**Background**

We supply parts to builders of sprue picker robots. At each opening of an injection mould the robot's arm dips in, takes the sprue and drops it beside the press. Our customers need a small pneumatic gripper for the end of that arm, and want to know from it whether a sprue was really taken.

**Goals**

- Grip sprues 2 to 10 mm thick at the middle of the jaws, and carry 0.1 kg at 20 m/s².
- Open at least 20 mm at the tips.
- Close with at least 0.5 N m, both jaws together, at 0.5 MPa.
- Stand open without air, so that the arm can leave a stuck sprue.
- Signal only when a sprue is held. Open jaws, empty jaws and a broken lead must all read as "no pick".
- Last 5 million picks.
- Cost no more than €70 to make, at 1,500 a year.

**Constraints**

- Size without lead: at most 145 x 60 x 30 mm. The front 45 mm, which enters the mould, must stay within 35 x 22 mm with the jaws open.
- Mass: at most 250 g.
- The arm has M4 threads in a flat face: four at 38 x 14 mm, and two 20 mm apart midway between them. The grip's centre line lies 15 mm above that face. The tips must reach at least 95 mm ahead of the foremost threads.
- Customers fix their own guides to either broad side, in two M4 threads 20 mm apart with at least 5 mm of engagement.
- Air: dry and filtered, 0.5 to 0.7 MPa, through one 4 x 2.5 mm tube from a 3/2 valve on the robot.
- Signal: two wires, 24 V DC, at most 50 mA, through a two-pin connector of 2.5 mm pitch.
- Surroundings: 5 to 45 °C, with plastic dust.

## Design

**1. What the sprue and the air line ask for**

Carrying 0.1 kg at 20 m/s² takes 0.1 × (9.8 + 20) = 3 N. With friction of 0.2 that needs 3 / (2 × 0.2) = 7.5 N on each blade, or 0.3 N m for both jaws at 20 mm from the pivots. The closing torque of 0.5 N m is more, so it sizes the drive. Strength is judged at 0.7 MPa. One tube means a single-acting cylinder: air closes the jaws and springs open them, also when air is lost.

**2. Swinging jaws, not sliding ones**

- Parallel jaws would each slide 10 mm for a 20 mm opening. Off a 30° wedge that is 10 / tan 30° = 17 mm of piston stroke, with slideways standing in plastic dust.
- Swinging jaws need two plain pivots. With 32 mm from pivot to tip, 22° each opens the tooth points at the tips to 24 mm.

The price is that the blades are not parallel on a thick sprue (see 9).

**3. A wedge between two rollers**

The cylinder lies in line behind the jaws, which keeps the head slim. Its rod pushes a wedge between rollers on the jaw tails, 9 mm from the pivots. Links would do the same, but with a pin joint to wear at both ends of each link.

- With a 30° half-angle the piston moves 6.9 mm, about 18 mm per radian of jaw near closure.
- A 45° wedge gives only 12.4 mm per radian. With about 43 N left at the piston that is 0.53 N m before friction, which is no margin.
- A 20° wedge needs about 10 mm of stroke, and so a longer gripper.

The rollers are sealed 623 ball bearings. At 0.7 MPa each takes about 70 N, against a static rating of 180 N. Over 3.7 mm of contact that presses on the flank with about 370 MPa, so the wedge is 42CrMo4, hardened and ground. A keel 0.2 mm above the lower plate keeps it from turning.

**4. A 12 mm bore**

At 0.5 MPa the bore gives 113 mm² × 0.5 = 56 N. The return spring takes 10 N, the seal about 2 N and the jaw spring about 1.6 N. That leaves 43 N × 18 mm = 0.77 N m, or about 0.7 N m after friction. A 10 mm bore would leave 26 N × 18 mm = 0.47 N m, too little.

The return spring presses with 5 N when the jaws are open, more than the seal's drag. A light extension spring over the wedge keeps both rollers on its flanks, and so swings the jaws open as the wedge draws back. The spring chamber is vented, so the rod needs no seal, only a bronze bush.

**5. Jaws that bite**

Both jaws are one part, turned over. Bending at the neck is under 20 MPa, so hard teeth decide the material: 42CrMo4, induction-hardened at the teeth.

Diamond points at 2 mm pitch are 0.15 mm across. At 0.5 MPa each blade presses with 0.35 N m / 20 mm = 17.5 N. On one row of nine points of 0.011 mm² that is about 175 MPa, enough to dent cooled ABS. The teeth stand back 0.2 mm from the middle, so the tips meet first. Across the middle of each blade three rows are 0.3 mm shorter, with blunt tops, which leaves a groove for thick sprues (see 9).

Milling some 200 points into each jaw costs too much. Investment casting brings them along, and one wax die serves 3,000 jaws a year. Only the hub faces and the two bores are machined.

**6. A head 19 mm high**

Two 1.5 mm steel plates, 15 mm apart, carry the pivots. M3 cap screws and nuts would add 3 + 2.4 mm to the 18 mm frame and break the 22 mm limit. Rolled rivet heads add 0.3 to 0.4 mm a side, and cost less. The two rear rivets are tubes tapped M4 from both ends, which gives customers their threads. The frame's sides stay open, so that dust can fall out and the jaw spring can be changed.

**7. Telling a sprue from nothing**

A magnet on the piston passes a solid-state switch in the body's side. The switch is on from about 0.9 to 6.6 mm of the stroke: off with open jaws, on with a sprue, off when shut empty. A normally open switch makes a broken lead read as no pick. Piston and rod are non-magnetic 303 stainless steel.

A 2 mm sprue at the very tips stops the piston at 6.9 − 18 × 1/31 = 6.3 mm, only 0.3 mm before release. In the grooves it stops at much the same point: the shut blades stand 0.07 mm from the middle there, which gives 6.9 − 18 × (1 − 0.3 − 0.07) / 20 = 6.3 mm. A deeper groove would lose the signal. Each switch is therefore potted in a holder that slides 1.3 mm either way, and is set on a 1 mm gauge.

**8. Making 1,500 a year**

The cost aim rules out dies for body, bracket and plates. A die-cast body would still need every bore machined.

- **Body:** sawn 6061-T6 bar, milled. All bores on the axis are cut in one set-up, so that seal, bush and cap line up.
- **Bracket:** sawn from extruded 6061-T6 angle, drilled and milled.
- **Frame plates:** laser-cut S355, reamed together in one jig.
- **Pivot pins, posts and sleeves:** turned from S235, soft enough to roll over.
- **Piston, roller pins, bush, end cap, spring seat:** turned.
- **Wedge, sensor holder:** sawn and milled.
- **Springs:** coiled from spring wire.
- **Spacers:** turned acetal; they leave each hub 0.3 mm of end float.
- **Cover:** embossed aluminium strip, self-adhesive.
- **Bought:** bearings, PTFE-lined pivot bushes, seals, magnet, switch, connector, M5 barb fitting, spring pin, screws.

**Assembly**

1. Press the rod bush into the body from the rear.
2. Glue magnet and spring seat to the piston and fit the greased seal. Put in spring and piston, then screw in the end cap with thread locker at 5 N m. The air fitting takes only 1.5 N m, so the cap stands still.
3. Turn the rod's cross hole upright with a screwdriver through the port. Push on the wedge and press in its pin.
4. Rivet pivot pins and posts into the lower plate, lay it on the body and push the sleeves through.
5. Lower the jaws, with bushes and rollers, onto their spacers. Hook on the jaw spring.
6. Add the upper spacers and plate, set all the rivets and stick on the cover.
7. Fit the sensor, bracket and air fitting. Test for leaks, then set the sensor on its gauge.

The twin lead leaves the body's side slot and ends in the two-pin connector. The air tube pushes onto the barb behind the bracket.

**Service**

The jaw spring, sensor and end cap can be changed. Worn jaws or a worn piston seal mean drilling out rivets. I accept that for the low head and the cost.

**9. Check against the brief**

- **Sprues of 2 to 10 mm, 0.1 kg at 20 m/s²:** met by calculation; to be tested. On a thin sprue friction of 0.2 holds 2 × 17.5 × 0.2 = 7 N against 3 N. On a 10 mm sprue lying across the blades, plain blades would each slope about 14° and push it outward, and friction alone would have to exceed 0.3. Each blade therefore has a groove across its middle, 0.3 mm deep. With the sprue in it the blades slope about 12°, but the points at its outer edge bear on the sprue at arccos (4.7 / 5) = 20°, and so press it back inward at 8°. With about 16 N on each blade that holds 2 × 16 × sin 8° = 4 N against 3 N, without any friction. Ahead of the groove a thick sprue still depends on the teeth biting.
- **Tip opening:** met, 24 mm against 20 mm.
- **Closing torque at 0.5 MPa:** met by calculation, about 0.7 N m against 0.5 N m.
- **Open without air:** to be tested. The wedge cannot lock itself, but only the jaw spring swings the jaws open, with 1.9 N × 7.6 mm / 20 mm = 0.7 N at mid-blade. Teeth that have bitten may cling to the sprue; if they do, the jaw spring must be stronger. A held sprue can also drop if air fails: the buyer has still to say whether the press then stays open.
- **Signal:** to be tested. The switching points are estimates, and a thin sprue at the tips or in the grooves has the least margin. If it goes unseen there, magnet or switch must change. Empty jaws also switch it on briefly as they move, so the robot must read it with the jaws at rest, which the buyer has yet to confirm. Warming by 40 K should move the release by about 0.1 mm.
- **5 million picks at 5 to 45 °C, in plastic dust:** to be tested. Dust can reach the greased wedge, since the frame has no seals; if that wears or jams it, the sides need covers. Spring fatigue and bush wear are to be worked out before release.
- **Cost of €70:** not costed. Rivets, cast teeth, identical jaws and sawn stock serve it, but all pieces and the assembly must first be priced at 1,500 a year.
- **Overall size:** met, about 128 x 50 x 25 mm within 145 x 60 x 30 mm.
- **Front 45 mm:** met, about 31 x 19 mm with open jaws, within 35 x 22 mm.
- **Mass:** met by estimate, 205 g of 250 g.
- **Arm threads and centre line:** met, with 4.5 mm holes in the given pattern and the axis at 15 mm.
- **Reach ahead of the foremost threads:** met, 107 mm with open jaws against 95 mm.
- **Customers' threads:** met, 6 mm of M4 from each side against 5 mm, 20 mm apart.
- **Air and signal connections:** met, with a barb for 4 x 2.5 mm tube and a 24 V, 50 mA switch on a two-pin connector.

design.py (build123d, millimetres) builds the pieces and their assembly, and ends with product, the parts list, where each made piece names the folder of its shop programs. Its other words: bodies: what moves as one, the first standing still; joins: how the copies of a body hold; joints: a tree, each at 0 in the pose drawn; stops: copies that meet at the end of a range; followers: pushed along until they touch; springs: their two ends; cables: drawn only; order: each copy with the way it comes from, and how far; show: about six seconds of the product at work; stands: false if it is held, hung or bolted down; mounted: what a wall, door or bench holds; part_of: the larger machine; yearly: how many are made in a year; spec: the ratings, loads, sizes and flows of such a product; drives: what moves each axis; tools: tool points with their payload.

FILE: design.py
"""Pneumatic sprue gripper: a single-acting cylinder drives a wedge between the rollers on two jaw tails."""

from functools import cache
from math import cos, degrees, radians, sin, tan

from build123d import *


# Bracket: the foot lies on z = 0 and the upright's front face on x = 0.
BRACKET_W, BRACKET_FOOT, BRACKET_H, BRACKET_T, BRACKET_ROOT_R = 50, 30, 25, 3, 1
M4, M4_PITCH, M4_CORE, M4_CLEAR = 4, 0.7, 3.3, 4.5
MOUNT_ROWS = [(9.5, 19), (16.5, 10), (23.5, 19)]  # x and half pitch; clearance holes for M4, ISO 273 medium
PORT_WINDOW_D = 16  # centres the bracket on the end cap's flange
AXIS_Z = 15
BOLT_Y, BOLT_Z = 11, -5.5  # bracket screws, from the cylinder's axis
BOLT_L, BOLT_THREAD, BOLT_DRILLED = 10, 8.2, 10.3

# Body: depths run from its rear face.
BODY_L, BODY_W, BODY_H, BODY_EDGE_R, BODY_CHAMFER = 45.5, 30, 18, 0.5, 0.4
STEP_AT, STEP_CHAMFER, FRAME_GAP = 33, 0.3, 15
BORE, BORE_DEPTH = 12, 29
POCKET_D, POCKET_DEPTH = 10, 36.5  # the return spring's pocket
CAP_THREAD, CAP_PITCH, CAP_TAPPED, CAP_BORE_DEPTH = 14, 1, 6.5, 8  # M14 x 1, whose core clears both seals on their way in
LEAD_IN, LEAD_IN_ANGLE, THREAD_MOUTH = 0.3, 30, 0.2
BUSH_SEAT = 8
VENT_D, VENT_AT = 1.5, 34.7
SLOT_FRONT, SLOT_W, SLOT_Z = 34.5, 6.2, 0.5  # the sensor's slot in the far side
SLOT_REAR, SLOT_DEPTH = 3.5, 6.5
BED_REAR, BED_DEPTH = 8.7, 8  # the slot's deeper part, on which the holder slides
LOCK_AT, LOCK_Y, LOCK_L = (15, 24), 10, 5  # the sensor's two set screws
DRILL_POINT = 140

# Frame
PLATE_T, PLATE_FRONT, PLATE_REAR, PLATE_FRONT_R, PLATE_REAR_R = 1.5, -72.3, -33.2, 2, 0.5
SLEEVE_X, SLEEVE_Y, SLEEVE_HOLE, SLEEVE_HEAD, SLEEVE_HEAD_H = -38.7, 10, 5.6, 6.6, 0.4
SLEEVE_MOUTH, SLEEVE_MOUTH_DEPTH, SLEEVE_MOUTH_R, SLEEVE_RIM_R = 4.1, 1, 0.6, 0.3
SLEEVE_THREAD = 7
PIVOT_X, PIVOT_Y, PIVOT_BORE = -66, 5, 4
POST_X, POST_Y, POST_D = -69.3, 12.2, 4.5
RIVET_HOLE, RIVET_HEAD_D, RIVET_HEAD_H, RIVET_HOLLOW, RIVET_HOLLOW_DEPTH = 3, 4.2, 0.3, 1.8, 1.5
LOOSE, SLIP, RUN, SNUG, PRESS = 0.1, 0.06, 0.04, 0.005, 0.025  # on diameter
COVER_T, COVER_REAR, COVER_INSET, DIMPLE_D = 0.2, -53.5, 0.1, 4  # dimples embossed in a die, not rubbed down

# Jaw, drawn about its pivot with the blades parallel: the blade points to -x and its teeth to -y.
JAW_SWING = 22
BLADE_ROOT, BLADE_TIP, BLADE_W, BLADE_ROOT_T, BLADE_TIP_T, BLADE_TIP_R = 8, 32, 17.5, 4.5, 3, 0.5
TOOTH_PITCH, TOOTH_H, TOOTH_BASE, TOOTH_TOP = 2, 0.5, 1.9, 0.15  # base and top across corners; the points bite into a cooled sprue
TOOTH_RELIEF = 0.2  # parallel teeth stand back from the middle, so that the tips always meet first
GRIP_GROOVE_W, GRIP_GROOVE_DEPTH = 3.4, 0.3  # shortens three rows of teeth at mid-blade, to hold a 10 mm sprue; deeper, a 2 mm one would not be signalled
HUB_R, HUB_W, NECK_Y, NECK_R, SHOULDER_R = 4, 12, -3.6, 1, 2
PIVOT_BUSH_D, PIVOT_BUSH_L = 5.5, 10  # ISO 3547 wrapped bush
TAIL_L, TAIL_ANGLE, TAIL_R, TAIL_ROOT_R = 9, 32, 3.2, 0.8
FORK_W, FORK_GAP, FORK_ROOT, FORK_R = 8, 4.8, 3.6, 0.8
PAD_D, PAD_H = 4.4, 0.25  # inside the fork, so that only the bearing's inner ring touches
AXLE_D, ROLLER_D, ROLLER_W, INNER_RING_D, ROLLER_SEAL_D, ROLLER_SEAL_SUNK = 3, 10, 4, 5.2, 8.2, 0.3  # sealed ball bearing 623
AXLE_COLLAR_H = 0.2
HOOK_Z, HOOK_GROOVE_D, HOOK_GROOVE_W, HOOK_HEAD_D, HOOK_HEAD_H = 5.75, 1.2, 0.8, 2.2, 0.35  # 1 is left under the plate, to change the spring
SPACER_D, SPACER_BORE, SPACER_T = 7.5, 4.1, 1.35  # they leave the hub 0.3 of end float

# The cylinder's inside and the springs
CAP_L, CAP_SEAL_AT, CAP_GROOVE_D, CAP_GROOVE_W, SEAL_CORD = 12, 10, 9.55, 2, 1.5
CAP_THREAD_L, CAP_RELIEF_D, CAP_RELIEF_W, CAP_FLANGE_T, CAP_AF = 5, 12.6, 1.5, 1.5, 14
PORT, PORT_PITCH, PORT_TAPPED = 5, 0.8, 6.5  # M5 x 0.8 air port
PISTON_L, PISTON_PLAY, PISTON_GROOVE_D, PISTON_GROOVE_W, PISTON_SEAL_AT = 5.7, 0.2, 9, 2.5, 2.75
CUP_H, CUP_HEEL, CUP_LIP_T, CUP_OUTER, CUP_INNER = 2, 1.3, 0.4, 12.3, 8.8  # the U-cup's free lips are squeezed 14%
DRIVER_SLOT_W, DRIVER_SLOT_DEPTH = 1.5, 0.7
MAGNET_D, MAGNET_BORE, MAGNET_T = 11.5, 7, 2.5
SEAT_D, SEAT_T, SPRING_PILOT_L = 11.6, 1.2, 3
ROD_D, STUD_D, STUD_L, SOCKET_DEPTH, CENTRE_HOLE = 6, 4, 5, 5.5, 1.6
WEDGE_ANGLE, WEDGE_L, WEDGE_NOSE, WEDGE_ABOVE, WEDGE_BELOW = 30, 10, 3, 3.7, 3
KEEL_W, KEEL_R, KEEL_PLAY = 7, 0.5, 0.2  # the keel runs just over the lower plate, and keeps the wedge from turning
CROSS_PIN_D, CROSS_PIN_L, CROSS_PIN_WALL, CROSS_PIN_AT = 1.5, 10, 0.3, 2.5  # ISO 8752
BUSH_FLANGE_D, BUSH_FLANGE_T, BUSH_L = 9.6, 1, 9.8
MAIN_SPRING = {"wire": 0.7, "outer": 9, "active_coils": 5.5, "free_length": 20.5}  # 5 N open, 10 N shut
JAW_SPRING = {"wire": 0.3, "outer": 3, "active_coils": 21, "free_length": 12}  # 0.6 N open, 1.9 N shut
FITTING_AF, FITTING_HEX_H, FITTING_THREAD_L, BARB_L, FITTING_BORE, GASKET_T = 7, 3, 3.5, 5, 1.8, 0.5

# Sensor and plug
HOLDER_L, HOLDER_W, HOLDER_BORE, HOLDER_DEPTH = 17, 6, 3.1, 15.5
NOTCH_AT, NOTCH_W, NOTCH_DEPTH = 2, 1, 1  # a screwdriver in this notch slides the holder 1.3 either way
SWITCH_D, SWITCH_L, SWITCH_OFF_FLOOR = 3, 12, 2.35  # it senses at its middle
EMPTY_PAST_SWITCH = 3.25  # how far the magnet has passed that point when the jaws are shut empty
PLUG_L, PLUG_W, PLUG_H, PLUG_WALL, PLUG_SOCKET, PLUG_PITCH = 9, 5.6, 8, 0.8, 6, 2.5
WING_W, WING_T, WING_REACH, WING_BACK = 5, 0.8, 4.6, 3.4
CONTACT_W, CONTACT_PIN, CONTACT_PIN_L, LANCE = 1.6, 0.6, 4.5, 1
WIRE_D = 1

# Worked out
LEAD_IN_L = LEAD_IN / tan(radians(LEAD_IN_ANGLE))
FRAME_H = FRAME_GAP + 2 * PLATE_T
CAP_BORE, CAP_FLANGE_D = CAP_THREAD - CAP_PITCH, PORT_WINDOW_D - LOOSE
SPIGOT_D, SPIGOT_L = MAGNET_BORE - LOOSE, MAGNET_T + SEAT_T + SPRING_PILOT_L
KEEL_DEPTH = FRAME_GAP / 2 - KEEL_PLAY
AXLE_TOP = HOOK_Z + HOOK_GROOVE_W / 2 + HOOK_HEAD_H
TEETH_Y = TOOTH_RELIEF - PIVOT_Y
PAST_PARALLEL = degrees(TOOTH_RELIEF / (BLADE_TIP - (TOOTH_PITCH - TOOTH_TOP) / 2))
JAW_RANGE = JAW_SWING + PAST_PARALLEL
TAIL = (TAIL_L * cos(radians(TAIL_ANGLE)), TAIL_L * sin(radians(TAIL_ANGLE)))
RIVETS = [(x, side * y) for x, y in ((PIVOT_X, PIVOT_Y), (POST_X, POST_Y)) for side in (1, -1)]
SLEEVES = [(SLEEVE_X, side * SLEEVE_Y) for side in (1, -1)]
MOUNT_HOLES = [(x, side * y) for side in (1, -1) for x, y in MOUNT_ROWS]
BOLTS = [(side * BOLT_Y, BOLT_Z) for side in (1, -1)]
SLOT_STEPS = [(SLOT_REAR, SLOT_DEPTH), (BED_REAR, BED_DEPTH)]


def roller_at(opening):
    """x and y of the far jaw's roller when the jaw stands open by that angle."""
    angle = radians(TAIL_ANGLE - opening)
    return PIVOT_X + TAIL_L * cos(angle), PIVOT_Y + TAIL_L * sin(angle)


def apex_at(opening):
    """x of the wedge's apex when it touches both rollers."""
    x, y = roller_at(opening)
    return x - (y - ROLLER_D / 2 / cos(radians(WEDGE_ANGLE))) / tan(radians(WEDGE_ANGLE))


ROLLER_X, ROLLER_Y = roller_at(JAW_SWING)
STROKE = apex_at(JAW_SWING) - apex_at(-PAST_PARALLEL)
PISTON_X = -CAP_L
MAGNET_X = PISTON_X - PISTON_L
SEAT_X = MAGNET_X - MAGNET_T
BUSH_X = -(POCKET_DEPTH - BUSH_FLANGE_T)
WEDGE_X = apex_at(JAW_SWING) + WEDGE_NOSE / 2 / tan(radians(WEDGE_ANGLE)) + WEDGE_L
WEDGE_W = WEDGE_NOSE + 2 * WEDGE_L * tan(radians(WEDGE_ANGLE))
SHOULDER_AT = PISTON_X - WEDGE_X
MAIN_SPRING_L = SEAT_X - SEAT_T - BUSH_X
JAW_SPRING_L = 2 * ROLLER_Y + HOOK_GROOVE_D + 2 * JAW_SPRING["wire"]  # over both hooks
SWITCH_X = MAGNET_X - MAGNET_T / 2 - STROKE + EMPTY_PAST_SWITCH
SWITCH_Y = BODY_W / 2 - BED_DEPTH + SWITCH_OFF_FLOOR
HOLDER_X = SWITCH_X - SWITCH_L / 2 + HOLDER_DEPTH
HOLDER_Z = AXIS_Z + SLOT_Z - (SLOT_W - HOLDER_W) / 2


def point_length(d, angle=DRILL_POINT):
    return d / 2 / tan(radians(angle / 2))


def half_section(points, plane=Plane.XZ):
    """The outline of a turned shape, as (radius, height) corners."""
    with BuildSketch(plane) as section:
        with BuildLine():
            Polyline(*points, close=True)
        make_face()
    return section.sketch


def both_ends(points):
    """The upper half of an outline, followed by its mirror image below z = 0."""
    return points + [(r, -z) for r, z in reversed(points)]


def tapped_outline(thread, drilled):
    """A blind M4 hole from z = 0 up, with its countersink, its tap drill and the drill's point."""
    return [
        (0, 0), (M4 / 2 + THREAD_MOUTH, 0), (M4 / 2, THREAD_MOUTH), (M4 / 2, thread),
        (M4_CORE / 2, thread), (M4_CORE / 2, drilled), (0, drilled + point_length(M4_CORE)),
    ]


def ring(outer, inner, height):
    with BuildPart() as part:
        with BuildSketch():
            Circle(outer / 2)
            Circle(inner / 2, mode=Mode.SUBTRACT)
        extrude(amount=height)
    return part.part


def plate_outline(rear, inset=0.0):
    """The frame plate's outline, from its rounded front back to x = rear."""
    front = PLATE_FRONT + inset
    with BuildSketch() as outline:
        with Locations(((front + rear) / 2, 0)):
            Rectangle(rear - front, BODY_W - 2 * inset)
        fillet(outline.vertices().group_by(Axis.X)[0], PLATE_FRONT_R)
        fillet(outline.vertices().group_by(Axis.X)[-1], PLATE_REAR_R)
    return outline.sketch


def make_bracket():
    with BuildPart() as bracket:
        with BuildSketch(Plane.XZ) as angle:
            Rectangle(BRACKET_FOOT, BRACKET_T, align=Align.MIN)
            Rectangle(BRACKET_T, BRACKET_H, align=Align.MIN)
            fillet(angle.vertices().sort_by_distance((BRACKET_T, BRACKET_T, 0))[0], BRACKET_ROOT_R)
        extrude(amount=BRACKET_W / 2, both=True)
        with BuildSketch():
            with Locations(*MOUNT_HOLES):
                Circle(M4_CLEAR / 2)
        extrude(amount=BRACKET_T, mode=Mode.SUBTRACT)
        chamfer(bracket.faces().sort_by(Axis.Z)[0].edges().filter_by(GeomType.CIRCLE), THREAD_MOUTH)
        with BuildSketch(Plane.YZ):
            with Locations((0, AXIS_Z)):
                Circle(PORT_WINDOW_D / 2)
                with Locations(*BOLTS):
                    Circle(M4_CLEAR / 2)
        extrude(amount=BRACKET_T, mode=Mode.SUBTRACT)
    return bracket.part


def make_body():
    def rear(y, z):
        """The plane of a hole's half section, its depth running in from the rear face."""
        return Plane((0, y, z), x_dir=(0, 1, 0), z_dir=(0, 0, 1))

    bore = [
        (0, 0), (CAP_THREAD / 2 + THREAD_MOUTH, 0), (CAP_THREAD / 2, THREAD_MOUTH), (CAP_THREAD / 2, CAP_TAPPED), (CAP_BORE / 2, CAP_TAPPED),
        (CAP_BORE / 2, CAP_BORE_DEPTH), (BORE / 2 + LEAD_IN, CAP_BORE_DEPTH), (BORE / 2, CAP_BORE_DEPTH + LEAD_IN_L),
        (BORE / 2, BORE_DEPTH), (POCKET_D / 2, BORE_DEPTH), (POCKET_D / 2, POCKET_DEPTH),
        (BUSH_SEAT / 2 + LEAD_IN, POCKET_DEPTH), (BUSH_SEAT / 2, POCKET_DEPTH + LEAD_IN), (BUSH_SEAT / 2, BODY_L), (0, BODY_L),
    ]
    with BuildPart() as body:
        with BuildSketch(Plane.YZ):
            RectangleRounded(BODY_W, BODY_H, BODY_EDGE_R)
        extrude(amount=-BODY_L)
        chamfer(body.faces().sort_by(Axis.X)[-1].edges(), BODY_CHAMFER)
        # Seats of the frame plates
        with BuildSketch(Plane.XZ):
            Polygon((-BODY_L, FRAME_GAP / 2), (-STEP_AT, FRAME_GAP / 2), (-STEP_AT, BODY_H / 2 - STEP_CHAMFER), (STEP_CHAMFER - STEP_AT, BODY_H / 2), (-BODY_L, BODY_H / 2), align=None)
            mirror(about=Plane.XZ)
        extrude(amount=BODY_W / 2, both=True, mode=Mode.SUBTRACT)
        with Locations(*SLEEVES):
            Cylinder(SLEEVE_HOLE / 2, BODY_H, mode=Mode.SUBTRACT)
        revolve(half_section(bore, rear(0, 0)), Axis.X, mode=Mode.SUBTRACT)
        for y, z in BOLTS:
            revolve(half_section(tapped_outline(BOLT_THREAD, BOLT_DRILLED), rear(y, z)), Axis((0, y, z), (1, 0, 0)), mode=Mode.SUBTRACT)
        # Vent of the spring chamber
        with BuildSketch(Plane.XZ):
            with Locations((-VENT_AT, 0)):
                Circle(VENT_D / 2)
        extrude(amount=BODY_W / 2, mode=Mode.SUBTRACT)
        # Sensor slot, and the threads of its set screws
        for end, depth in SLOT_STEPS:
            with BuildSketch(Plane.XZ.offset(-BODY_W / 2)):
                with Locations((-(end + SLOT_FRONT) / 2, SLOT_Z)):
                    SlotOverall(SLOT_FRONT - end, SLOT_W)
            extrude(amount=depth, mode=Mode.SUBTRACT)
        with Locations(*[(-at, LOCK_Y, BODY_H / 2) for at in LOCK_AT]):
            CounterSinkHole(M4 / 2, M4 / 2 + LEAD_IN, depth=BODY_H / 2 - SLOT_Z, counter_sink_angle=90)
    return body.part


def make_frame_plate():
    with BuildPart() as plate:
        extrude(plate_outline(PLATE_REAR), amount=PLATE_T)
        with Locations(Plane.XY.offset(PLATE_T)):
            with Locations(*RIVETS):
                Hole(RIVET_HOLE / 2)
            with Locations(*SLEEVES):
                Hole(SLEEVE_HOLE / 2)
    return plate.part


def make_cover():
    """Bright self-adhesive sheet on the upper plate, dimpled over the four rivet heads."""
    with BuildPart() as cover:
        extrude(plate_outline(COVER_REAR, COVER_INSET), amount=COVER_T)
        for height, mode in ((COVER_T, Mode.ADD), (0, Mode.SUBTRACT)):
            with Locations(*[(x, y, height) for x, y in RIVETS]):
                Cone(DIMPLE_D / 2 + RIVET_HEAD_H, DIMPLE_D / 2, RIVET_HEAD_H, align=(Align.CENTER, Align.CENTER, Align.MIN), mode=mode)
    return cover.part


def shoulder_rivet(d):
    """A stay of diameter d between the plates, with both hollow ends rolled over."""
    shoulder, face, top = FRAME_GAP / 2, FRAME_H / 2, FRAME_H / 2 + RIVET_HEAD_H
    neck, hollow, head, floor = (RIVET_HOLE - RUN) / 2, RIVET_HOLLOW / 2, RIVET_HEAD_D / 2, top - RIVET_HOLLOW_DEPTH
    outline = [(0, floor - point_length(RIVET_HOLLOW)), (hollow, floor), (hollow, top), (head, top), (head, face), (neck, face), (neck, shoulder), (d / 2, shoulder)]
    with BuildPart() as rivet:
        revolve(half_section(both_ends(outline)), Axis.Z)
        ends = rivet.faces().filter_by(Plane.XY).sort_by(Axis.Z)
        fillet(ends[0].edges() + ends[-1].edges(), 0.2)
    return rivet.part


def make_pivot_pin():
    return shoulder_rivet(PIVOT_BORE - RUN)


def make_corner_post():
    return shoulder_rivet(POST_D)


def make_frame_sleeve():
    """Tubular rivet, tapped M4 from each end; its plain mouths are rolled over both plates, clear of the threads."""
    face, top, shank, mouth = FRAME_H / 2, FRAME_H / 2 + SLEEVE_HEAD_H, (SLEEVE_HOLE - LOOSE) / 2, SLEEVE_MOUTH / 2
    outline = [
        (M4_CORE / 2, face - SLEEVE_THREAD), (M4 / 2, face - SLEEVE_THREAD), (M4 / 2, face - SLEEVE_MOUTH_DEPTH), (mouth, face - SLEEVE_MOUTH_DEPTH),
        (mouth, top), (SLEEVE_HEAD / 2, top), (SLEEVE_HEAD / 2, face), (shank, face),
    ]
    with BuildPart() as sleeve:
        revolve(half_section(both_ends(outline)), Axis.Z)
        for end in (0, -1):
            fillet(sleeve.faces().sort_by(Axis.Z)[end].outer_wire().edges(), SLEEVE_RIM_R)
            fillet(sleeve.faces().sort_by(Axis.Z)[end].inner_wires().edges(), SLEEVE_MOUTH_R)
    return sleeve.part


@cache
def jaw_teeth():
    """The diamond pattern of the gripping face, cut off at the blade's edges."""
    length = BLADE_TIP - BLADE_ROOT
    along, across = round(length / TOOTH_PITCH), round(BLADE_W / TOOTH_PITCH)
    with BuildPart() as tooth:
        for height, size in ((0, TOOTH_BASE), (TOOTH_H, TOOTH_TOP)):
            with BuildSketch(Plane.XY.offset(height)):
                RegularPolygon(size / 2, 4)
        loft(ruled=True)
    with BuildPart() as teeth:
        with Locations(Plane((-BLADE_ROOT - length / 2, TEETH_Y + TOOTH_H, 0), x_dir=(1, 0, 0), z_dir=(0, -1, 0))):
            for counts in ((along, across + 1), (along - 1, across)):
                with GridLocations(TOOTH_PITCH, TOOTH_PITCH, *counts):
                    add(tooth.part)
            Box(length, BLADE_W, 4 * TOOTH_H, mode=Mode.INTERSECT)
    return teeth.part


def jaw_tail():
    """The tail before it is forked, blended into the hub above and below."""
    with BuildPart() as tail:
        Cylinder(2 * TAIL_L, FORK_W)
        Cylinder(HUB_R, HUB_W)
        fillet(tail.edges(Select.NEW).filter_by(GeomType.CIRCLE), TAIL_ROOT_R)
        with BuildSketch():
            SlotCenterPoint((TAIL[0] / 2, TAIL[1] / 2), TAIL, 2 * TAIL_R)
        extrude(amount=HUB_W, both=True, mode=Mode.INTERSECT)
    return tail.part


@cache
def jaw_casting():
    """The jaw before its two bores are made."""
    face = TEETH_Y + TOOTH_H
    taper = (BLADE_ROOT_T - BLADE_TIP_T) / (BLADE_TIP - BLADE_ROOT)
    back = TEETH_Y + BLADE_TIP_T
    teeth, tail = jaw_teeth(), jaw_tail()
    with BuildPart() as jaw:
        with BuildSketch() as plan:
            Circle(HUB_R)
            Polygon((-BLADE_TIP, face), (-BLADE_ROOT, face), (0, NECK_Y), (0, back + taper * BLADE_TIP), (-BLADE_TIP, back), align=None)
            fillet(plan.vertices().sort_by_distance((-HUB_R, 0, 0))[0], NECK_R)
            fillet(plan.vertices().sort_by_distance((-BLADE_TIP, back, 0))[0], BLADE_TIP_R)
        extrude(amount=BLADE_W, both=True)
        # The neck and hub fit between the plates; the blade is as wide as the frame.
        with BuildSketch(Plane.XZ) as side:
            Rectangle(2 * BLADE_TIP, HUB_W)
            with Locations((-BLADE_ROOT, 0)):
                Rectangle(BLADE_TIP, BLADE_W, align=(Align.MAX, Align.CENTER))
            fillet(side.vertices().sort_by_distance((-BLADE_ROOT, 0, 0))[:2], SHOULDER_R)
        extrude(amount=BLADE_W, both=True, mode=Mode.INTERSECT)
        # Forked tail
        along_tail = Plane.XY.rotated((0, 0, TAIL_ANGLE))
        add(tail)
        with BuildSketch(Plane((0, 0, 0), x_dir=along_tail.x_dir, z_dir=-along_tail.y_dir)):
            with Locations((FORK_ROOT, 0)):
                RectangleRounded(2 * TAIL_L, FORK_GAP, FORK_R, align=(Align.MIN, Align.CENTER))
        extrude(amount=2 * HUB_R, both=True, mode=Mode.SUBTRACT)
        with Locations(*[(*TAIL, side * (FORK_GAP - PAD_H) / 2) for side in (1, -1)]):
            Cylinder(PAD_D / 2, PAD_H)
        add(teeth)
        # Groove across the middle of the gripping face
        with Locations((-(BLADE_ROOT + BLADE_TIP) / 2, TEETH_Y, 0)):
            Box(GRIP_GROOVE_W, 2 * GRIP_GROOVE_DEPTH, 2 * BLADE_W, mode=Mode.SUBTRACT)
    return jaw.part


def make_jaw():
    casting = jaw_casting()
    with BuildPart() as jaw:
        add(casting)
        for (x, y), bore, width in (((0, 0), PIVOT_BUSH_D, HUB_W), (TAIL, AXLE_D, FORK_W)):
            outline = both_ends([(0, width / 2), (bore / 2 + LEAD_IN, width / 2), (bore / 2, width / 2 - LEAD_IN)])
            revolve(half_section(outline, Plane((x, y, 0), x_dir=(1, 0, 0), z_dir=(0, -1, 0))), Axis((x, y, 0), (0, 0, 1)), mode=Mode.SUBTRACT)
    return jaw.part


def make_spacer():
    return ring(SPACER_D, SPACER_BORE, SPACER_T)


def make_roller_pin():
    """The roller's axle, pressed into the upper cheek until its collar seats in the chamfer; the neck above takes the spring's eye."""
    cheek, shank, land, collar = FORK_W / 2, (AXLE_D - SNUG) / 2, (AXLE_D + PRESS) / 2, AXLE_D / 2 + LEAD_IN
    neck, head, upper, lower = HOOK_GROOVE_D / 2, HOOK_HEAD_D / 2, HOOK_Z + HOOK_GROOVE_W / 2, HOOK_Z - HOOK_GROOVE_W / 2
    outline = [
        (0, -cheek), (shank - LEAD_IN, -cheek), (shank, LEAD_IN - cheek), (shank, FORK_GAP / 2 - PAD_H), (land, FORK_GAP / 2 - PAD_H),
        (land, cheek - (collar - land)), (collar, cheek), (collar, cheek + AXLE_COLLAR_H), (head, cheek + AXLE_COLLAR_H),
        (head, lower), (neck, lower), (neck, upper), (head, upper), (head, AXLE_TOP), (0, AXLE_TOP),
    ]
    with BuildPart() as pin:
        revolve(half_section(outline), Axis.Z)
    return pin.part


def make_wedge():
    """Its back, on x = 0, bears on the rod's shoulder; the flat flanks take each roller over its whole width."""
    socket = (STUD_D + LOOSE) / 2
    bore = [(0, 0), (socket + THREAD_MOUTH, 0), (socket, THREAD_MOUTH), (socket, SOCKET_DEPTH), (0, SOCKET_DEPTH + point_length(2 * socket))]
    with BuildPart() as wedge:
        with BuildSketch(Plane.XY.offset(-KEEL_DEPTH)):
            Polygon((0, -WEDGE_W / 2), (0, WEDGE_W / 2), (-WEDGE_L, WEDGE_NOSE / 2), (-WEDGE_L, -WEDGE_NOSE / 2), align=None)
        extrude(amount=KEEL_DEPTH + WEDGE_ABOVE)
        with BuildSketch(Plane.YZ):
            with Locations((KEEL_W / 2, -WEDGE_BELOW)):
                RectangleRounded(WEDGE_W, KEEL_DEPTH, KEEL_R, align=(Align.MIN, Align.MAX))
            mirror(about=Plane.YZ)
        extrude(amount=-WEDGE_L, mode=Mode.SUBTRACT)
        revolve(half_section(bore, Plane((0, 0, 0), x_dir=(0, 1, 0), z_dir=(0, 0, 1))), Axis.X, mode=Mode.SUBTRACT)
        with Locations(Plane((-CROSS_PIN_AT, 0, -KEEL_DEPTH), z_dir=(0, 0, -1))):
            CounterSinkHole(CROSS_PIN_D / 2, CROSS_PIN_D / 2 + LEAD_IN, counter_sink_angle=90)
    return wedge.part


def seal_groove(outer, root, at, width):
    return [(outer, at - width / 2), (root, at - width / 2), (root, at + width / 2), (outer, at + width / 2)]


def make_piston():
    """Piston and rod in one non-magnetic piece; the spigot carries the magnet and the spring seat, and centres the spring."""
    land, spigot, rod, stud = (BORE - PISTON_PLAY) / 2, SPIGOT_D / 2, (ROD_D - RUN) / 2, STUD_D / 2
    step, end = PISTON_L + SPIGOT_L, SHOULDER_AT + STUD_L
    outline = [
        (0, 0), (land - LEAD_IN, 0), (land, LEAD_IN), *seal_groove(land, PISTON_GROOVE_D / 2, PISTON_SEAL_AT, PISTON_GROOVE_W),
        (land, PISTON_L - LEAD_IN), (land - LEAD_IN, PISTON_L), (spigot, PISTON_L), (spigot, step - LEAD_IN_L), (rod, step),
        (rod, SHOULDER_AT - LEAD_IN_L), (rod - LEAD_IN, SHOULDER_AT), (stud, SHOULDER_AT), (stud, end - LEAD_IN), (stud - LEAD_IN, end),
        (CENTRE_HOLE / 2, end), (0, end - CENTRE_HOLE / 2),
    ]
    with BuildPart() as piston:
        revolve(half_section(outline), Axis.Z)
        with Locations((0, 0, SHOULDER_AT + CROSS_PIN_AT)):
            Cylinder(CROSS_PIN_D / 2, ROD_D, rotation=(0, 90, 0), mode=Mode.SUBTRACT)
        # A screwdriver through the port turns the cross hole upright; its slot also spreads the air over the face.
        Box(DRIVER_SLOT_W, BORE, 2 * DRIVER_SLOT_DEPTH, mode=Mode.SUBTRACT)
    return piston.part


def make_spring_seat():
    return ring(SEAT_D, MAGNET_BORE, SEAT_T)


def make_rod_bush():
    seat = (BUSH_SEAT + PRESS) / 2
    outline = [
        (ROD_D / 2, LEAD_IN), (ROD_D / 2 + LEAD_IN, 0), (BUSH_FLANGE_D / 2, 0), (BUSH_FLANGE_D / 2, BUSH_FLANGE_T), (seat, BUSH_FLANGE_T),
        (seat, BUSH_L - LEAD_IN_L), (seat - LEAD_IN, BUSH_L), (ROD_D / 2 + LEAD_IN, BUSH_L), (ROD_D / 2, BUSH_L - LEAD_IN),
    ]
    with BuildPart() as bush:
        revolve(half_section(outline), Axis.Z)
    return bush.part


def make_end_cap():
    """Screwed in to its flange, on z = 0, with 5 N m and thread locker; the air fitting takes 1.5 N m at most."""
    land, crest, relief, flange, core = (BORE - SLIP) / 2, CAP_THREAD / 2, CAP_RELIEF_D / 2, CAP_FLANGE_D / 2, (PORT - PORT_PITCH) / 2
    outline = [
        (PORT / 2, THREAD_MOUTH - CAP_FLANGE_T), (PORT / 2 + THREAD_MOUTH, -CAP_FLANGE_T), (flange, -CAP_FLANGE_T), (flange, 0),
        (relief, 0), (relief, CAP_RELIEF_W), (crest, CAP_RELIEF_W), (crest, CAP_THREAD_L - (crest - relief)), (relief, CAP_THREAD_L), (land, CAP_THREAD_L),
        *seal_groove(land, CAP_GROOVE_D / 2, CAP_SEAL_AT, CAP_GROOVE_W), (land, CAP_L - LEAD_IN), (land - LEAD_IN, CAP_L),
        (core, CAP_L), (core, PORT_TAPPED - CAP_FLANGE_T), (PORT / 2, PORT_TAPPED - CAP_FLANGE_T),
    ]
    with BuildPart() as cap:
        revolve(half_section(outline), Axis.Z)
        with BuildSketch():
            Circle(CAP_AF)
            RegularPolygon(CAP_AF / 2, 6, major_radius=False, mode=Mode.SUBTRACT)
        extrude(amount=-CAP_FLANGE_T, mode=Mode.SUBTRACT)
    return cap.part


def coil(spring, length):
    return ring(spring["outer"], spring["outer"] - 2 * spring["wire"], length)


def make_return_spring():
    return coil(MAIN_SPRING, MAIN_SPRING_L)


def make_jaw_spring():
    return coil(JAW_SPRING, JAW_SPRING_L)


def make_sensor_holder():
    """Slides in the body's slot, and takes the set screws' force off the switch in its bore."""
    bore = [(0, 0), (HOLDER_BORE / 2 + LEAD_IN, 0), (HOLDER_BORE / 2, LEAD_IN), (HOLDER_BORE / 2, HOLDER_DEPTH), (0, HOLDER_DEPTH + point_length(HOLDER_BORE))]
    with BuildPart() as holder:
        with BuildSketch():
            with Locations((0, HOLDER_W / 2 - SWITCH_OFF_FLOOR)):
                Rectangle(HOLDER_W, HOLDER_W)
        extrude(amount=HOLDER_L)
        revolve(half_section(bore), Axis.Z, mode=Mode.SUBTRACT)
        with Locations((0, HOLDER_W - SWITCH_OFF_FLOOR, NOTCH_AT)):
            Box(HOLDER_W, 2 * NOTCH_DEPTH, NOTCH_W, mode=Mode.SUBTRACT)
    return holder.part


# Bought parts


def make_cylinder_switch():
    with BuildPart() as switch:
        Cylinder(SWITCH_D / 2, SWITCH_L, align=(Align.CENTER, Align.CENTER, Align.MIN))
    return switch.part


def make_magnet():
    return ring(MAGNET_D, MAGNET_BORE, MAGNET_T)


def make_cap_seal():
    with BuildPart() as seal:
        Torus((BORE - SEAL_CORD) / 2, SEAL_CORD / 2)
    return seal.part


def make_piston_seal():
    """U-cup with its heel on z = 0; the lips face the air."""
    middle, outer, inner = (BORE + PISTON_GROOVE_D) / 4, CUP_OUTER / 2, CUP_INNER / 2
    outline = [
        (middle - CUP_HEEL / 2, 0), (middle + CUP_HEEL / 2, 0), (outer, CUP_H - CUP_LIP_T / 2), (outer - CUP_LIP_T, CUP_H),
        (middle, CUP_H / 2), (inner + CUP_LIP_T, CUP_H), (inner, CUP_H - CUP_LIP_T / 2),
    ]
    with BuildPart() as seal:
        revolve(half_section(outline), Axis.Z)
    return seal.part


def make_roller():
    """The bearing's outer ring, with its balls and seals."""
    with BuildPart() as roller:
        Cylinder(ROLLER_D / 2, ROLLER_W, align=(Align.CENTER, Align.CENTER, Align.MIN))
        chamfer(roller.edges().filter_by(GeomType.CIRCLE), 0.15)
        Hole(INNER_RING_D / 2)
        with Locations((0, 0, 0), (0, 0, ROLLER_W)):
            Cylinder(ROLLER_SEAL_D / 2, 2 * ROLLER_SEAL_SUNK, mode=Mode.SUBTRACT)
    return roller.part


def make_roller_inner_ring():
    return ring(INNER_RING_D, AXLE_D, ROLLER_W)


def make_pivot_bush():
    return ring(PIVOT_BUSH_D + PRESS, PIVOT_BORE, PIVOT_BUSH_L)


def make_cross_pin():
    return ring(CROSS_PIN_D, CROSS_PIN_D - 2 * CROSS_PIN_WALL, CROSS_PIN_L)


def make_air_fitting():
    """M5 barb for 4 x 2.5 tube; z = 0 bears on its gasket."""
    top = FITTING_HEX_H + BARB_L
    outline = [(0, -FITTING_THREAD_L), (PORT / 2, -FITTING_THREAD_L), (PORT / 2, 0), (1.3, 0), (1.3, top - 2.5), (1.7, top - 2.5), (1.2, top), (0, top)]
    with BuildPart() as fitting:
        revolve(half_section(outline), Axis.Z)
        with BuildSketch():
            RegularPolygon(FITTING_AF / 2, 6, major_radius=False, rotation=30)
        extrude(amount=FITTING_HEX_H)
        Hole(FITTING_BORE / 2)
    return fitting.part


def make_port_gasket():
    return ring(7.6, PORT + 0.1, GASKET_T)


def make_bracket_screw():
    outline = [(0, -BOLT_L), (1.55, -BOLT_L), (M4 / 2, 0.5 - BOLT_L), (M4 / 2, 0), (3.5, 0), (3.5, 3.6), (3.15, 4), (0, 4)]
    with BuildPart() as screw:
        revolve(half_section(outline), Axis.Z)
        with BuildSketch(Plane.XY.offset(4)):
            RegularPolygon(1.5, 6, major_radius=False)
        extrude(amount=-2.2, mode=Mode.SUBTRACT)
    return screw.part


def make_set_screw():
    with BuildPart() as screw:
        revolve(half_section([(0, -LOCK_L), (1.55, -LOCK_L), (M4 / 2, 0.5 - LOCK_L), (M4 / 2, 0), (0, 0)]), Axis.Z)
        with BuildSketch():
            RegularPolygon(1, 6, major_radius=False)
        extrude(amount=-2, mode=Mode.SUBTRACT)
    return screw.part


def make_connector():
    """Two-way receptacle with panel wings; its mouth lies on x = 0 and faces -x."""
    root, tip = PLUG_H / 2, PLUG_H / 2 + WING_REACH
    with BuildPart() as plug:
        with BuildSketch(Plane.XZ):
            Polygon((0, root), (WING_T, root), (WING_BACK + 0.2, tip - WING_T), (WING_BACK + 1.4, tip - WING_T), (WING_BACK + 1.4, tip), (WING_BACK, tip), align=None)
        extrude(amount=WING_W / 2, both=True)
        with Locations((0, 0, root + WING_REACH / 2)):
            Box(PLUG_L, 1.6, 1.6, mode=Mode.SUBTRACT)
        mirror(about=Plane.XY)
        lying = (Align.MIN, Align.CENTER, Align.CENTER)
        Box(PLUG_L, PLUG_W, PLUG_H, align=lying)
        Box(PLUG_SOCKET, PLUG_W - 2 * PLUG_WALL, PLUG_H - 2 * PLUG_WALL, align=lying, mode=Mode.SUBTRACT)
        # Key rib
        with Locations((0, PLUG_W / 2 - PLUG_WALL, 0)):
            Box(PLUG_SOCKET, 1.2, PLUG_WALL, align=lying)
        with Locations((0, 0, PLUG_PITCH / 2), (0, 0, -PLUG_PITCH / 2)):
            Box(PLUG_L, CONTACT_W, CONTACT_W, align=lying, mode=Mode.SUBTRACT)
            # Windows in which the contacts' lances latch
            with Locations((PLUG_SOCKET + LANCE, -PLUG_W / 2, 0)):
                Box(LANCE, PLUG_W, LANCE, align=lying, mode=Mode.SUBTRACT)
    return plug.part


def make_contact():
    with BuildPart() as contact:
        Box(PLUG_L - PLUG_SOCKET, CONTACT_W, CONTACT_W, align=(Align.MIN, Align.CENTER, Align.CENTER))
        Box(CONTACT_PIN_L, CONTACT_PIN, CONTACT_PIN, align=(Align.MAX, Align.CENTER, Align.CENTER))
        with Locations((1.5 * LANCE, -CONTACT_W / 2, 0)):
            Box(LANCE, LANCE, LANCE)
    return contact.part


# Places


def on_axis(x, forward=True):
    """A turned piece on the cylinder's axis, its own z toward the jaws or toward the bracket."""
    return Location((x, 0, AXIS_Z), (0, -90 if forward else 90, 0))


SIDES = (1, -1)  # the far jaw, then the near one
HOLDER_PLACE = Location((HOLDER_X, SWITCH_Y, HOLDER_Z), (0, -90, 0))
PLUG_X, PLUG_Y, PLUG_ROLL, PLUG_TURN = -45.5, 27, 45, 38
PLUG_Z = (PLUG_H / 2 + WING_REACH) * cos(radians(PLUG_ROLL)) + WING_W / 2 * sin(radians(PLUG_ROLL))
PLUG_PLACE = Pos(PLUG_X, PLUG_Y, PLUG_Z) * Rot(0, 0, PLUG_TURN) * Rot(-PLUG_ROLL, 0, 0)


def lead(side):
    """One core of the twin lead: from the switch, out of the slot, in a loop to its contact."""
    lift = side * WIRE_D * 0.55
    end = (PLUG_PLACE * Pos(PLUG_L, 0, side * PLUG_PITCH / 2)).position
    way = [
        ([SWITCH_X + SWITCH_L / 2, SWITCH_Y, HOLDER_Z + lift], [1, 0, 0]),
        ([HOLDER_X, SWITCH_Y, HOLDER_Z + lift], [1, 0, 0]),
        ([-5.5, BODY_W / 2, HOLDER_Z + lift], [0.4, 1, 0]),
        ([-2, 27, 15 + lift], [0, 1, 0]),
        ([-16, 42, 11.5 + lift], [-1, 0.15, -0.25]),
        (list(end), [-cos(radians(PLUG_TURN)), -sin(radians(PLUG_TURN)), 0]),
    ]
    return {"d": WIRE_D, "finish": "dark grey plastic", "through": [["frame", at, heading] for at, heading in way]}

if __name__ == "__main__":
    jaw, plate, spacer, roller, inner_ring = make_jaw(), make_frame_plate(), make_spacer(), make_roller(), make_roller_inner_ring()
    pivot, pivot_bush, axle, post, sleeve = make_pivot_pin(), make_pivot_bush(), make_roller_pin(), make_corner_post(), make_frame_sleeve()
    bolt, lock, contact = make_bracket_screw(), make_set_screw(), make_contact()
    assembly = Compound(children=[
        Location() * make_bracket(),  # Bracket-1
        Location((0, 0, AXIS_Z)) * make_body(),  # Body-1
        Location((0, 0, AXIS_Z - FRAME_H / 2)) * plate,  # Frame plate-1
        Location((0, 0, AXIS_Z + FRAME_GAP / 2)) * plate,  # Frame plate-2
        Location((0, 0, AXIS_Z + FRAME_H / 2)) * make_cover(),  # Cover-1
        *[Location((x, y, AXIS_Z)) * sleeve for x, y in SLEEVES],  # Frame sleeve
        *[Location((POST_X, side * POST_Y, AXIS_Z)) * post for side in SIDES],  # Corner post
        *[Location((PIVOT_X, side * PIVOT_Y, AXIS_Z)) * pivot for side in SIDES],  # Pivot pin
        *[Location((PIVOT_X, side * PIVOT_Y, AXIS_Z + z)) * spacer for z in (-FRAME_GAP / 2, FRAME_GAP / 2 - SPACER_T) for side in SIDES],  # Spacer
        Location((PIVOT_X, PIVOT_Y, AXIS_Z), (0, 0, -JAW_SWING)) * jaw,  # Jaw-1
        Location((PIVOT_X, -PIVOT_Y, AXIS_Z), (180, 0, -JAW_SWING)) * jaw,  # Jaw-2
        *[Location((PIVOT_X, side * PIVOT_Y, AXIS_Z - PIVOT_BUSH_L / 2)) * pivot_bush for side in SIDES],  # Pivot bush
        *[Location((ROLLER_X, side * ROLLER_Y, AXIS_Z - ROLLER_W / 2)) * roller for side in SIDES],  # Roller
        *[Location((ROLLER_X, side * ROLLER_Y, AXIS_Z - ROLLER_W / 2)) * inner_ring for side in SIDES],  # Roller inner ring
        *[Location((ROLLER_X, side * ROLLER_Y, AXIS_Z)) * axle for side in SIDES],  # Roller pin
        Location((ROLLER_X, JAW_SPRING_L / 2, AXIS_Z + HOOK_Z), (90, 0, 0)) * make_jaw_spring(),  # Jaw spring-1
        on_axis(BUSH_X) * make_rod_bush(),  # Rod bush-1
        Location((WEDGE_X, 0, AXIS_Z)) * make_wedge(),  # Wedge-1
        Location((WEDGE_X - CROSS_PIN_AT, 0, AXIS_Z + WEDGE_ABOVE - CROSS_PIN_L)) * make_cross_pin(),  # Cross pin-1
        on_axis(SEAT_X - SEAT_T) * make_return_spring(),  # Return spring-1
        on_axis(SEAT_X) * make_spring_seat(),  # Spring seat-1
        on_axis(MAGNET_X) * make_magnet(),  # Magnet-1
        on_axis(PISTON_X) * make_piston(),  # Piston-1
        on_axis(PISTON_X - PISTON_SEAL_AT - PISTON_GROOVE_W / 2, forward=False) * make_piston_seal(),  # Piston seal-1
        on_axis(0) * make_end_cap(),  # End cap-1
        on_axis(-CAP_SEAL_AT) * make_cap_seal(),  # Cap seal-1
        on_axis(CAP_FLANGE_T, forward=False) * make_port_gasket(),  # Port gasket-1
        on_axis(CAP_FLANGE_T + GASKET_T, forward=False) * make_air_fitting(),  # Air fitting-1
        *[Location((BRACKET_T, y, AXIS_Z + z), (0, 90, 0)) * bolt for y, z in BOLTS],  # Bracket screw
        HOLDER_PLACE * make_sensor_holder(),  # Sensor holder-1
        HOLDER_PLACE * Pos(0, 0, HOLDER_DEPTH - SWITCH_L) * make_cylinder_switch(),  # Cylinder switch-1
        *[Location((-at, LOCK_Y, HOLDER_Z + HOLDER_W / 2 + LOCK_L)) * lock for at in LOCK_AT],  # Set screw
        PLUG_PLACE * make_connector(),  # Connector-1
        *[PLUG_PLACE * Pos(PLUG_SOCKET, 0, side * PLUG_PITCH / 2) * contact for side in SIDES],  # Contact
    ])


def made(folder, material, finish, **more):
    return {"folder": folder, "material": material, "finish": finish, **more}


def thread(male, d, pitch, start, end, along=(0, 0, 1)):
    return {"male": male, "d": d, "pitch": pitch, "from": [start * a for a in along], "to": [end * a for a in along]}


def put(way, travel, *copies):
    return {"put": list(copies), "from": way, "travel": travel}


UP, DOWN, REAR, FRONT, FAR = [0, 0, 1], [0, 0, -1], [1, 0, 0], [-1, 0, 0], [0, 1, 0]
JAWS = {1: "far jaw", 2: "near jaw"}
PLUG_NAME = "2-pin wire-to-wire connector, 2.5 pitch, keyed, 250 V 3 A"
GRIP_X = PIVOT_X - (BLADE_ROOT + BLADE_TIP) / 2


def jaw_group(n):
    return {"group": JAWS[n], "steps": [
        {"put": [f"Jaw-{n}"]},
        put(UP, 14, f"Pivot bush-{n}"),
        put(REAR, 12, f"Roller-{n}", f"Roller inner ring-{n}"),
        put(UP, 12, f"Roller pin-{n}"),
    ]}


product = {
    "name": "Pneumatic sprue picker gripper",
    "yearly": 1500,
    "part_of": "sprue picker robot",
    "stands": False,
    "mounted": ["Bracket-1"],
    "pieces": {
        "Bracket": made("bracket", "aluminium 6061-T6", "aluminium"),
        "Body": made("body", "aluminium 6061-T6", "aluminium", threads=[thread(False, CAP_THREAD, CAP_PITCH, 0, CAP_TAPPED, FRONT)]),
        "Frame plate": made("frame_plate", "structural steel S355", "#756f62 nickel"),
        "Cover": made("cover", "aluminium 1050-H14", "#f4f2ee aluminium"),
        "Frame sleeve": made("frame_sleeve", "mild steel S235", "blackened steel", set=True),
        "Corner post": made("corner_post", "mild steel S235", "zinc steel", set=True),
        "Pivot pin": made("pivot_pin", "mild steel S235", "blackened steel", set=True),
        "Spacer": made("spacer", "acetal (POM)", "black plastic"),
        "Jaw": made("jaw", "alloy steel 42CrMo4", "#a3a898 zinc"),
        "Roller pin": made("roller_pin", "stainless steel 303", "stainless steel"),
        "Jaw spring": made("jaw_spring", "spring steel", "steel"),
        "Rod bush": made("rod_bush", "phosphor bronze", "bronze"),
        "Wedge": made("wedge", "alloy steel 42CrMo4", "blackened steel"),
        "Return spring": made("return_spring", "spring steel", "steel"),
        "Spring seat": made("spring_seat", "brass C360", "brass"),
        "Piston": made("piston", "stainless steel 303", "stainless steel"),
        "End cap": made("end_cap", "brass C360", "brass", threads=[thread(True, CAP_THREAD, CAP_PITCH, CAP_RELIEF_W, CAP_THREAD_L)]),
        "Sensor holder": made("sensor_holder", "aluminium 6061-T6", "#1c1c1e aluminium"),
        "Magnet": {"bought": "bonded ring magnet 11.5 x 7 x 2.5, axial poles, Br 0.25 T", "finish": "blackened steel", "material": "ferrite", "grams": 0.8},
        "Piston seal": {"bought": "pneumatic U-cup seal 9 x 12 x 2, NBR", "finish": "black rubber", "material": "rubber NBR", "grams": 0.1},
        "Cap seal": {"bought": "ORING 9x1.5", "material": "rubber NBR"},
        "Roller": {"bought": "BEARING 623"},  # 2RS, greased for life; 70 N on it at 0.7 MPa, of a static rating of 180
        "Roller inner ring": {"bought": "BEARING 623"},
        "Pivot bush": {"bought": "PTFE-lined wrapped bush ISO 3547 4 x 5.5 x 10, dry-running", "finish": "tin", "material": "steel", "grams": 0.8},
        "Cross pin": {"bought": "spring pin ISO 8752 1.5 x 10", "finish": "blackened steel", "material": "spring steel", "grams": 0.09},
        "Port gasket": {"bought": "M5 sealing washer", "finish": "white plastic", "material": "PA6", "grams": 0.02},
        "Air fitting": {"bought": "barb fitting M5 for 4 x 2.5 tube, 10 bar", "finish": "nickel", "material": "brass", "grams": 1.6,
                        "threads": [thread(True, PORT, PORT_PITCH, 0, -FITTING_THREAD_L)]},
        "Bracket screw": {"bought": f"ISO4762 M4x{BOLT_L}"},  # with thread locker
        "Set screw": {"bought": f"ISO4026 M4x{LOCK_L}", "finish": "#ebe8dc paint"},  # non-magnetic A2, locked with white paint once the sensor is set
        "Cylinder switch": {"bought": "two-wire solid-state magnetic cylinder switch 3 x 12, normally open, on at 2.8 mT, off at 2.4 mT, 24 V 50 mA",
                            "finish": "black plastic", "material": "epoxy", "grams": 0.2},
        "Connector": {"bought": PLUG_NAME, "finish": "#f1e8d6 plastic", "material": "PA6", "grams": 0.4},
        "Contact": {"bought": PLUG_NAME, "finish": "tin", "material": "brass", "grams": 0.08},
    },
    "bodies": {
        "frame": ["Bracket-1", "Body-1"],
        "piston": ["Piston-1", "Piston seal-1", "Magnet-1", "Spring seat-1", "Wedge-1", "Cross pin-1"],
        **{name: [f"Jaw-{n}", f"Pivot bush-{n}", f"Roller pin-{n}", f"Roller inner ring-{n}"] for n, name in JAWS.items()},
        **{f"{name} roller": [f"Roller-{n}"] for n, name in JAWS.items()},
    },
    "joins": [
        ["Rod bush-1", "Body-1", "press"],
        ["Cover-1", "Frame plate-2", "glue"],
        ["Cylinder switch-1", "Sensor holder-1", "glue"],  # potted in epoxy, which also fills the bore round the lead
        # The return spring also keeps seat and magnet against the piston's head.
        *[[copy, "Piston-1", "glue"] for copy in ("Magnet-1", "Spring seat-1")],
        *[["Cross pin-1", copy, "press"] for copy in ("Wedge-1", "Piston-1")],
        *[[f"{piece}-{n}", f"Jaw-{n}", "press"] for piece in ("Pivot bush", "Roller pin") for n in JAWS],
        *[[f"{rivet}-{n}", f"Frame plate-{k}", "stake"] for rivet in ("Corner post", "Pivot pin", "Frame sleeve") for n in (1, 2) for k in (1, 2)],
    ],
    "joints": [
        {"name": "piston", "type": "slide", "on": "frame", "moves": "piston", "at": [PISTON_X, 0, AXIS_Z], "axis": FRONT, "range": [0, STROKE]},
        *[{"name": name, "type": "hinge", "on": "frame", "moves": name, "at": [PIVOT_X, side * PIVOT_Y, AXIS_Z], "axis": [0, 0, side], "range": [0, JAW_RANGE]}
          for name, side in zip(JAWS.values(), SIDES)],
        *[{"name": f"{name} roller", "type": "hinge", "on": name, "moves": f"{name} roller", "at": [ROLLER_X, side * ROLLER_Y, AXIS_Z], "axis": [0, 0, side]}
          for name, side in zip(JAWS.values(), SIDES)],
    ],
    "stops": [
        {"joint": "piston", "at": 0, "between": ["Piston-1", "End cap-1"]},
        # The tips end the stroke, through rollers and wedge; the spring seat is then 0.7 short of the bore's end.
        {"joint": "piston", "at": STROKE, "between": ["Jaw-1", "Jaw-2"]},
    ],
    "followers": [{"joint": name, "between": [f"Roller-{n}", "Wedge-1"], "toward": -1} for n, name in JAWS.items()],
    "springs": [
        {"copy": "Return spring-1", "from": ["piston", [SEAT_X - SEAT_T, 0, AXIS_Z]], "to": ["frame", [BUSH_X, 0, AXIS_Z]]},
        {"copy": "Jaw spring-1", "from": ["far jaw", [ROLLER_X, JAW_SPRING_L / 2, AXIS_Z + HOOK_Z]], "to": ["near jaw", [ROLLER_X, -JAW_SPRING_L / 2, AXIS_Z + HOOK_Z]]},
    ],
    # The 12 bore gives 56 N at 0.5 MPa and 79 N at 0.7 MPa; the 3/2 valve is the robot's.
    # A stroke of 6.9 swings each jaw 22.4 degrees; at 0.6 MPa the pair closes with 0.9 N m, 23 N at the middle of each blade.
    # Bore, seals, rod and wedge are greased at assembly (lithium, NLGI 2); a roller presses on its flank with 370 MPa at 0.7 MPa.
    "drives": [{"joint": "piston", "by": ["Body-1", "Piston-1"], "rated": 56, "peak": 79, "speed": 150}],
    "tools": [{"on": "Jaw-1", "at": [GRIP_X, 8, AXIS_Z], "payload_kg": 0.1}],
    # One rail: 24 V DC, 50 mA at most, from the robot's input card through the connector.
    # Core 1 takes it from contact 1 to the cylinder switch, core 2 returns it to contact 2, the robot's grip input.
    # The switch is on from 0.9 to 6.6 of the stroke, that is only on a sprue: open jaws, empty jaws and a broken lead read as no pick.
    # It lets go at 2.4 mT, and sees 1.2 with the jaws open, 3.0 on a 2 mm sprue in the grooves or at the tips, and 1.8 shut empty.
    # Each is slid until it just lets go with a 1 mm gauge between the tips; 40 K of warming moves that point by 0.1.
    # The gripper has no motor, brake or stop button: the robot's stop circuit vents the valve.
    "cables": [lead(side) for side in SIDES],
    "order": [
        {"put": ["Body-1"]},
        put(REAR, 50, "Rod bush-1"),
        put(REAR, 40, "Return spring-1"),
        {"group": "piston", "steps": [{"put": ["Piston-1"]}, put(FRONT, 36, "Magnet-1"), put(FRONT, 34, "Spring seat-1"), put(REAR, 6, "Piston seal-1")]},
        put(REAR, 55, "@piston"),
        {"group": "cap", "steps": [{"put": ["End cap-1"]}, put(FRONT, 6, "Cap seal-1")]},
        put(REAR, 15, "@cap"),
        put(FRONT, 8, "Wedge-1"),
        put(DOWN, 15, "Cross pin-1"),
        {"group": "lower plate", "steps": [{"put": ["Frame plate-1"]}, put(UP, 6, "Pivot pin-1", "Pivot pin-2", "Corner post-1", "Corner post-2")]},
        put(DOWN, 25, "@lower plate"),
        put(DOWN, 22, "Frame sleeve-1", "Frame sleeve-2"),
        put(UP, 20, "Spacer-1", "Spacer-2"),
        jaw_group(1),
        put(UP, 25, "@far jaw"),
        jaw_group(2),
        put(UP, 25, "@near jaw"),
        put(UP, 8, "Jaw spring-1"),
        put(UP, 6, "Spacer-3", "Spacer-4"),
        put(UP, 6, "Frame plate-2"),
        put(UP, 4, "Cover-1"),
        {"group": "sensor", "steps": [{"put": ["Sensor holder-1"]}, put(REAR, 18, "Cylinder switch-1"), put(FAR, 10, "Connector-1", "Contact-1", "Contact-2")]},
        put(FAR, 10, "@sensor"),
        put(UP, 8, "Set screw-1", "Set screw-2"),
        put(REAR, 12, "Bracket-1"),
        put(REAR, 14, "Bracket screw-1", "Bracket screw-2"),
        {"group": "fitting", "steps": [{"put": ["Air fitting-1"]}, put(FRONT, 6, "Port gasket-1")]},
        put(REAR, 10, "@fitting"),
    ],
    "show": [
        {"move": {"piston": apex_at(JAW_SWING) - apex_at(5)}, "seconds": 1},
        {"move": {"piston": apex_at(JAW_SWING) - apex_at(4)}, "seconds": 1},
        {"move": {"piston": 0}, "seconds": 1},
        {"move": {"piston": STROKE}, "seconds": 1.5},
        {"move": {"piston": 0}, "seconds": 1.5},
    ],
    "spec": {
        "grams": 205,
        "volts": 24,
        "mates": [["End cap-1", "M5"]],
        "loads": [{"in": "Body-1", "bar": 7}, *[{"joint": name, "newton_metres": 0.5} for name in JAWS.values()]],
        # Air goes in and out by the one port, to the slot behind the piston.
        "flows": [{"of": "air", "bar": 7, "in": [CAP_FLANGE_T + FITTING_HEX_H + BARB_L, 0, AXIS_Z], "out": [PISTON_X - DRIVER_SLOT_DEPTH / 2, 0, AXIS_Z], "bore": 1}],
        "work": [{"drive": "piston", "by": "fluid", "out": "far jaw", "travel": JAW_RANGE, "newtons": 500, "rated": 56}],
    },
}
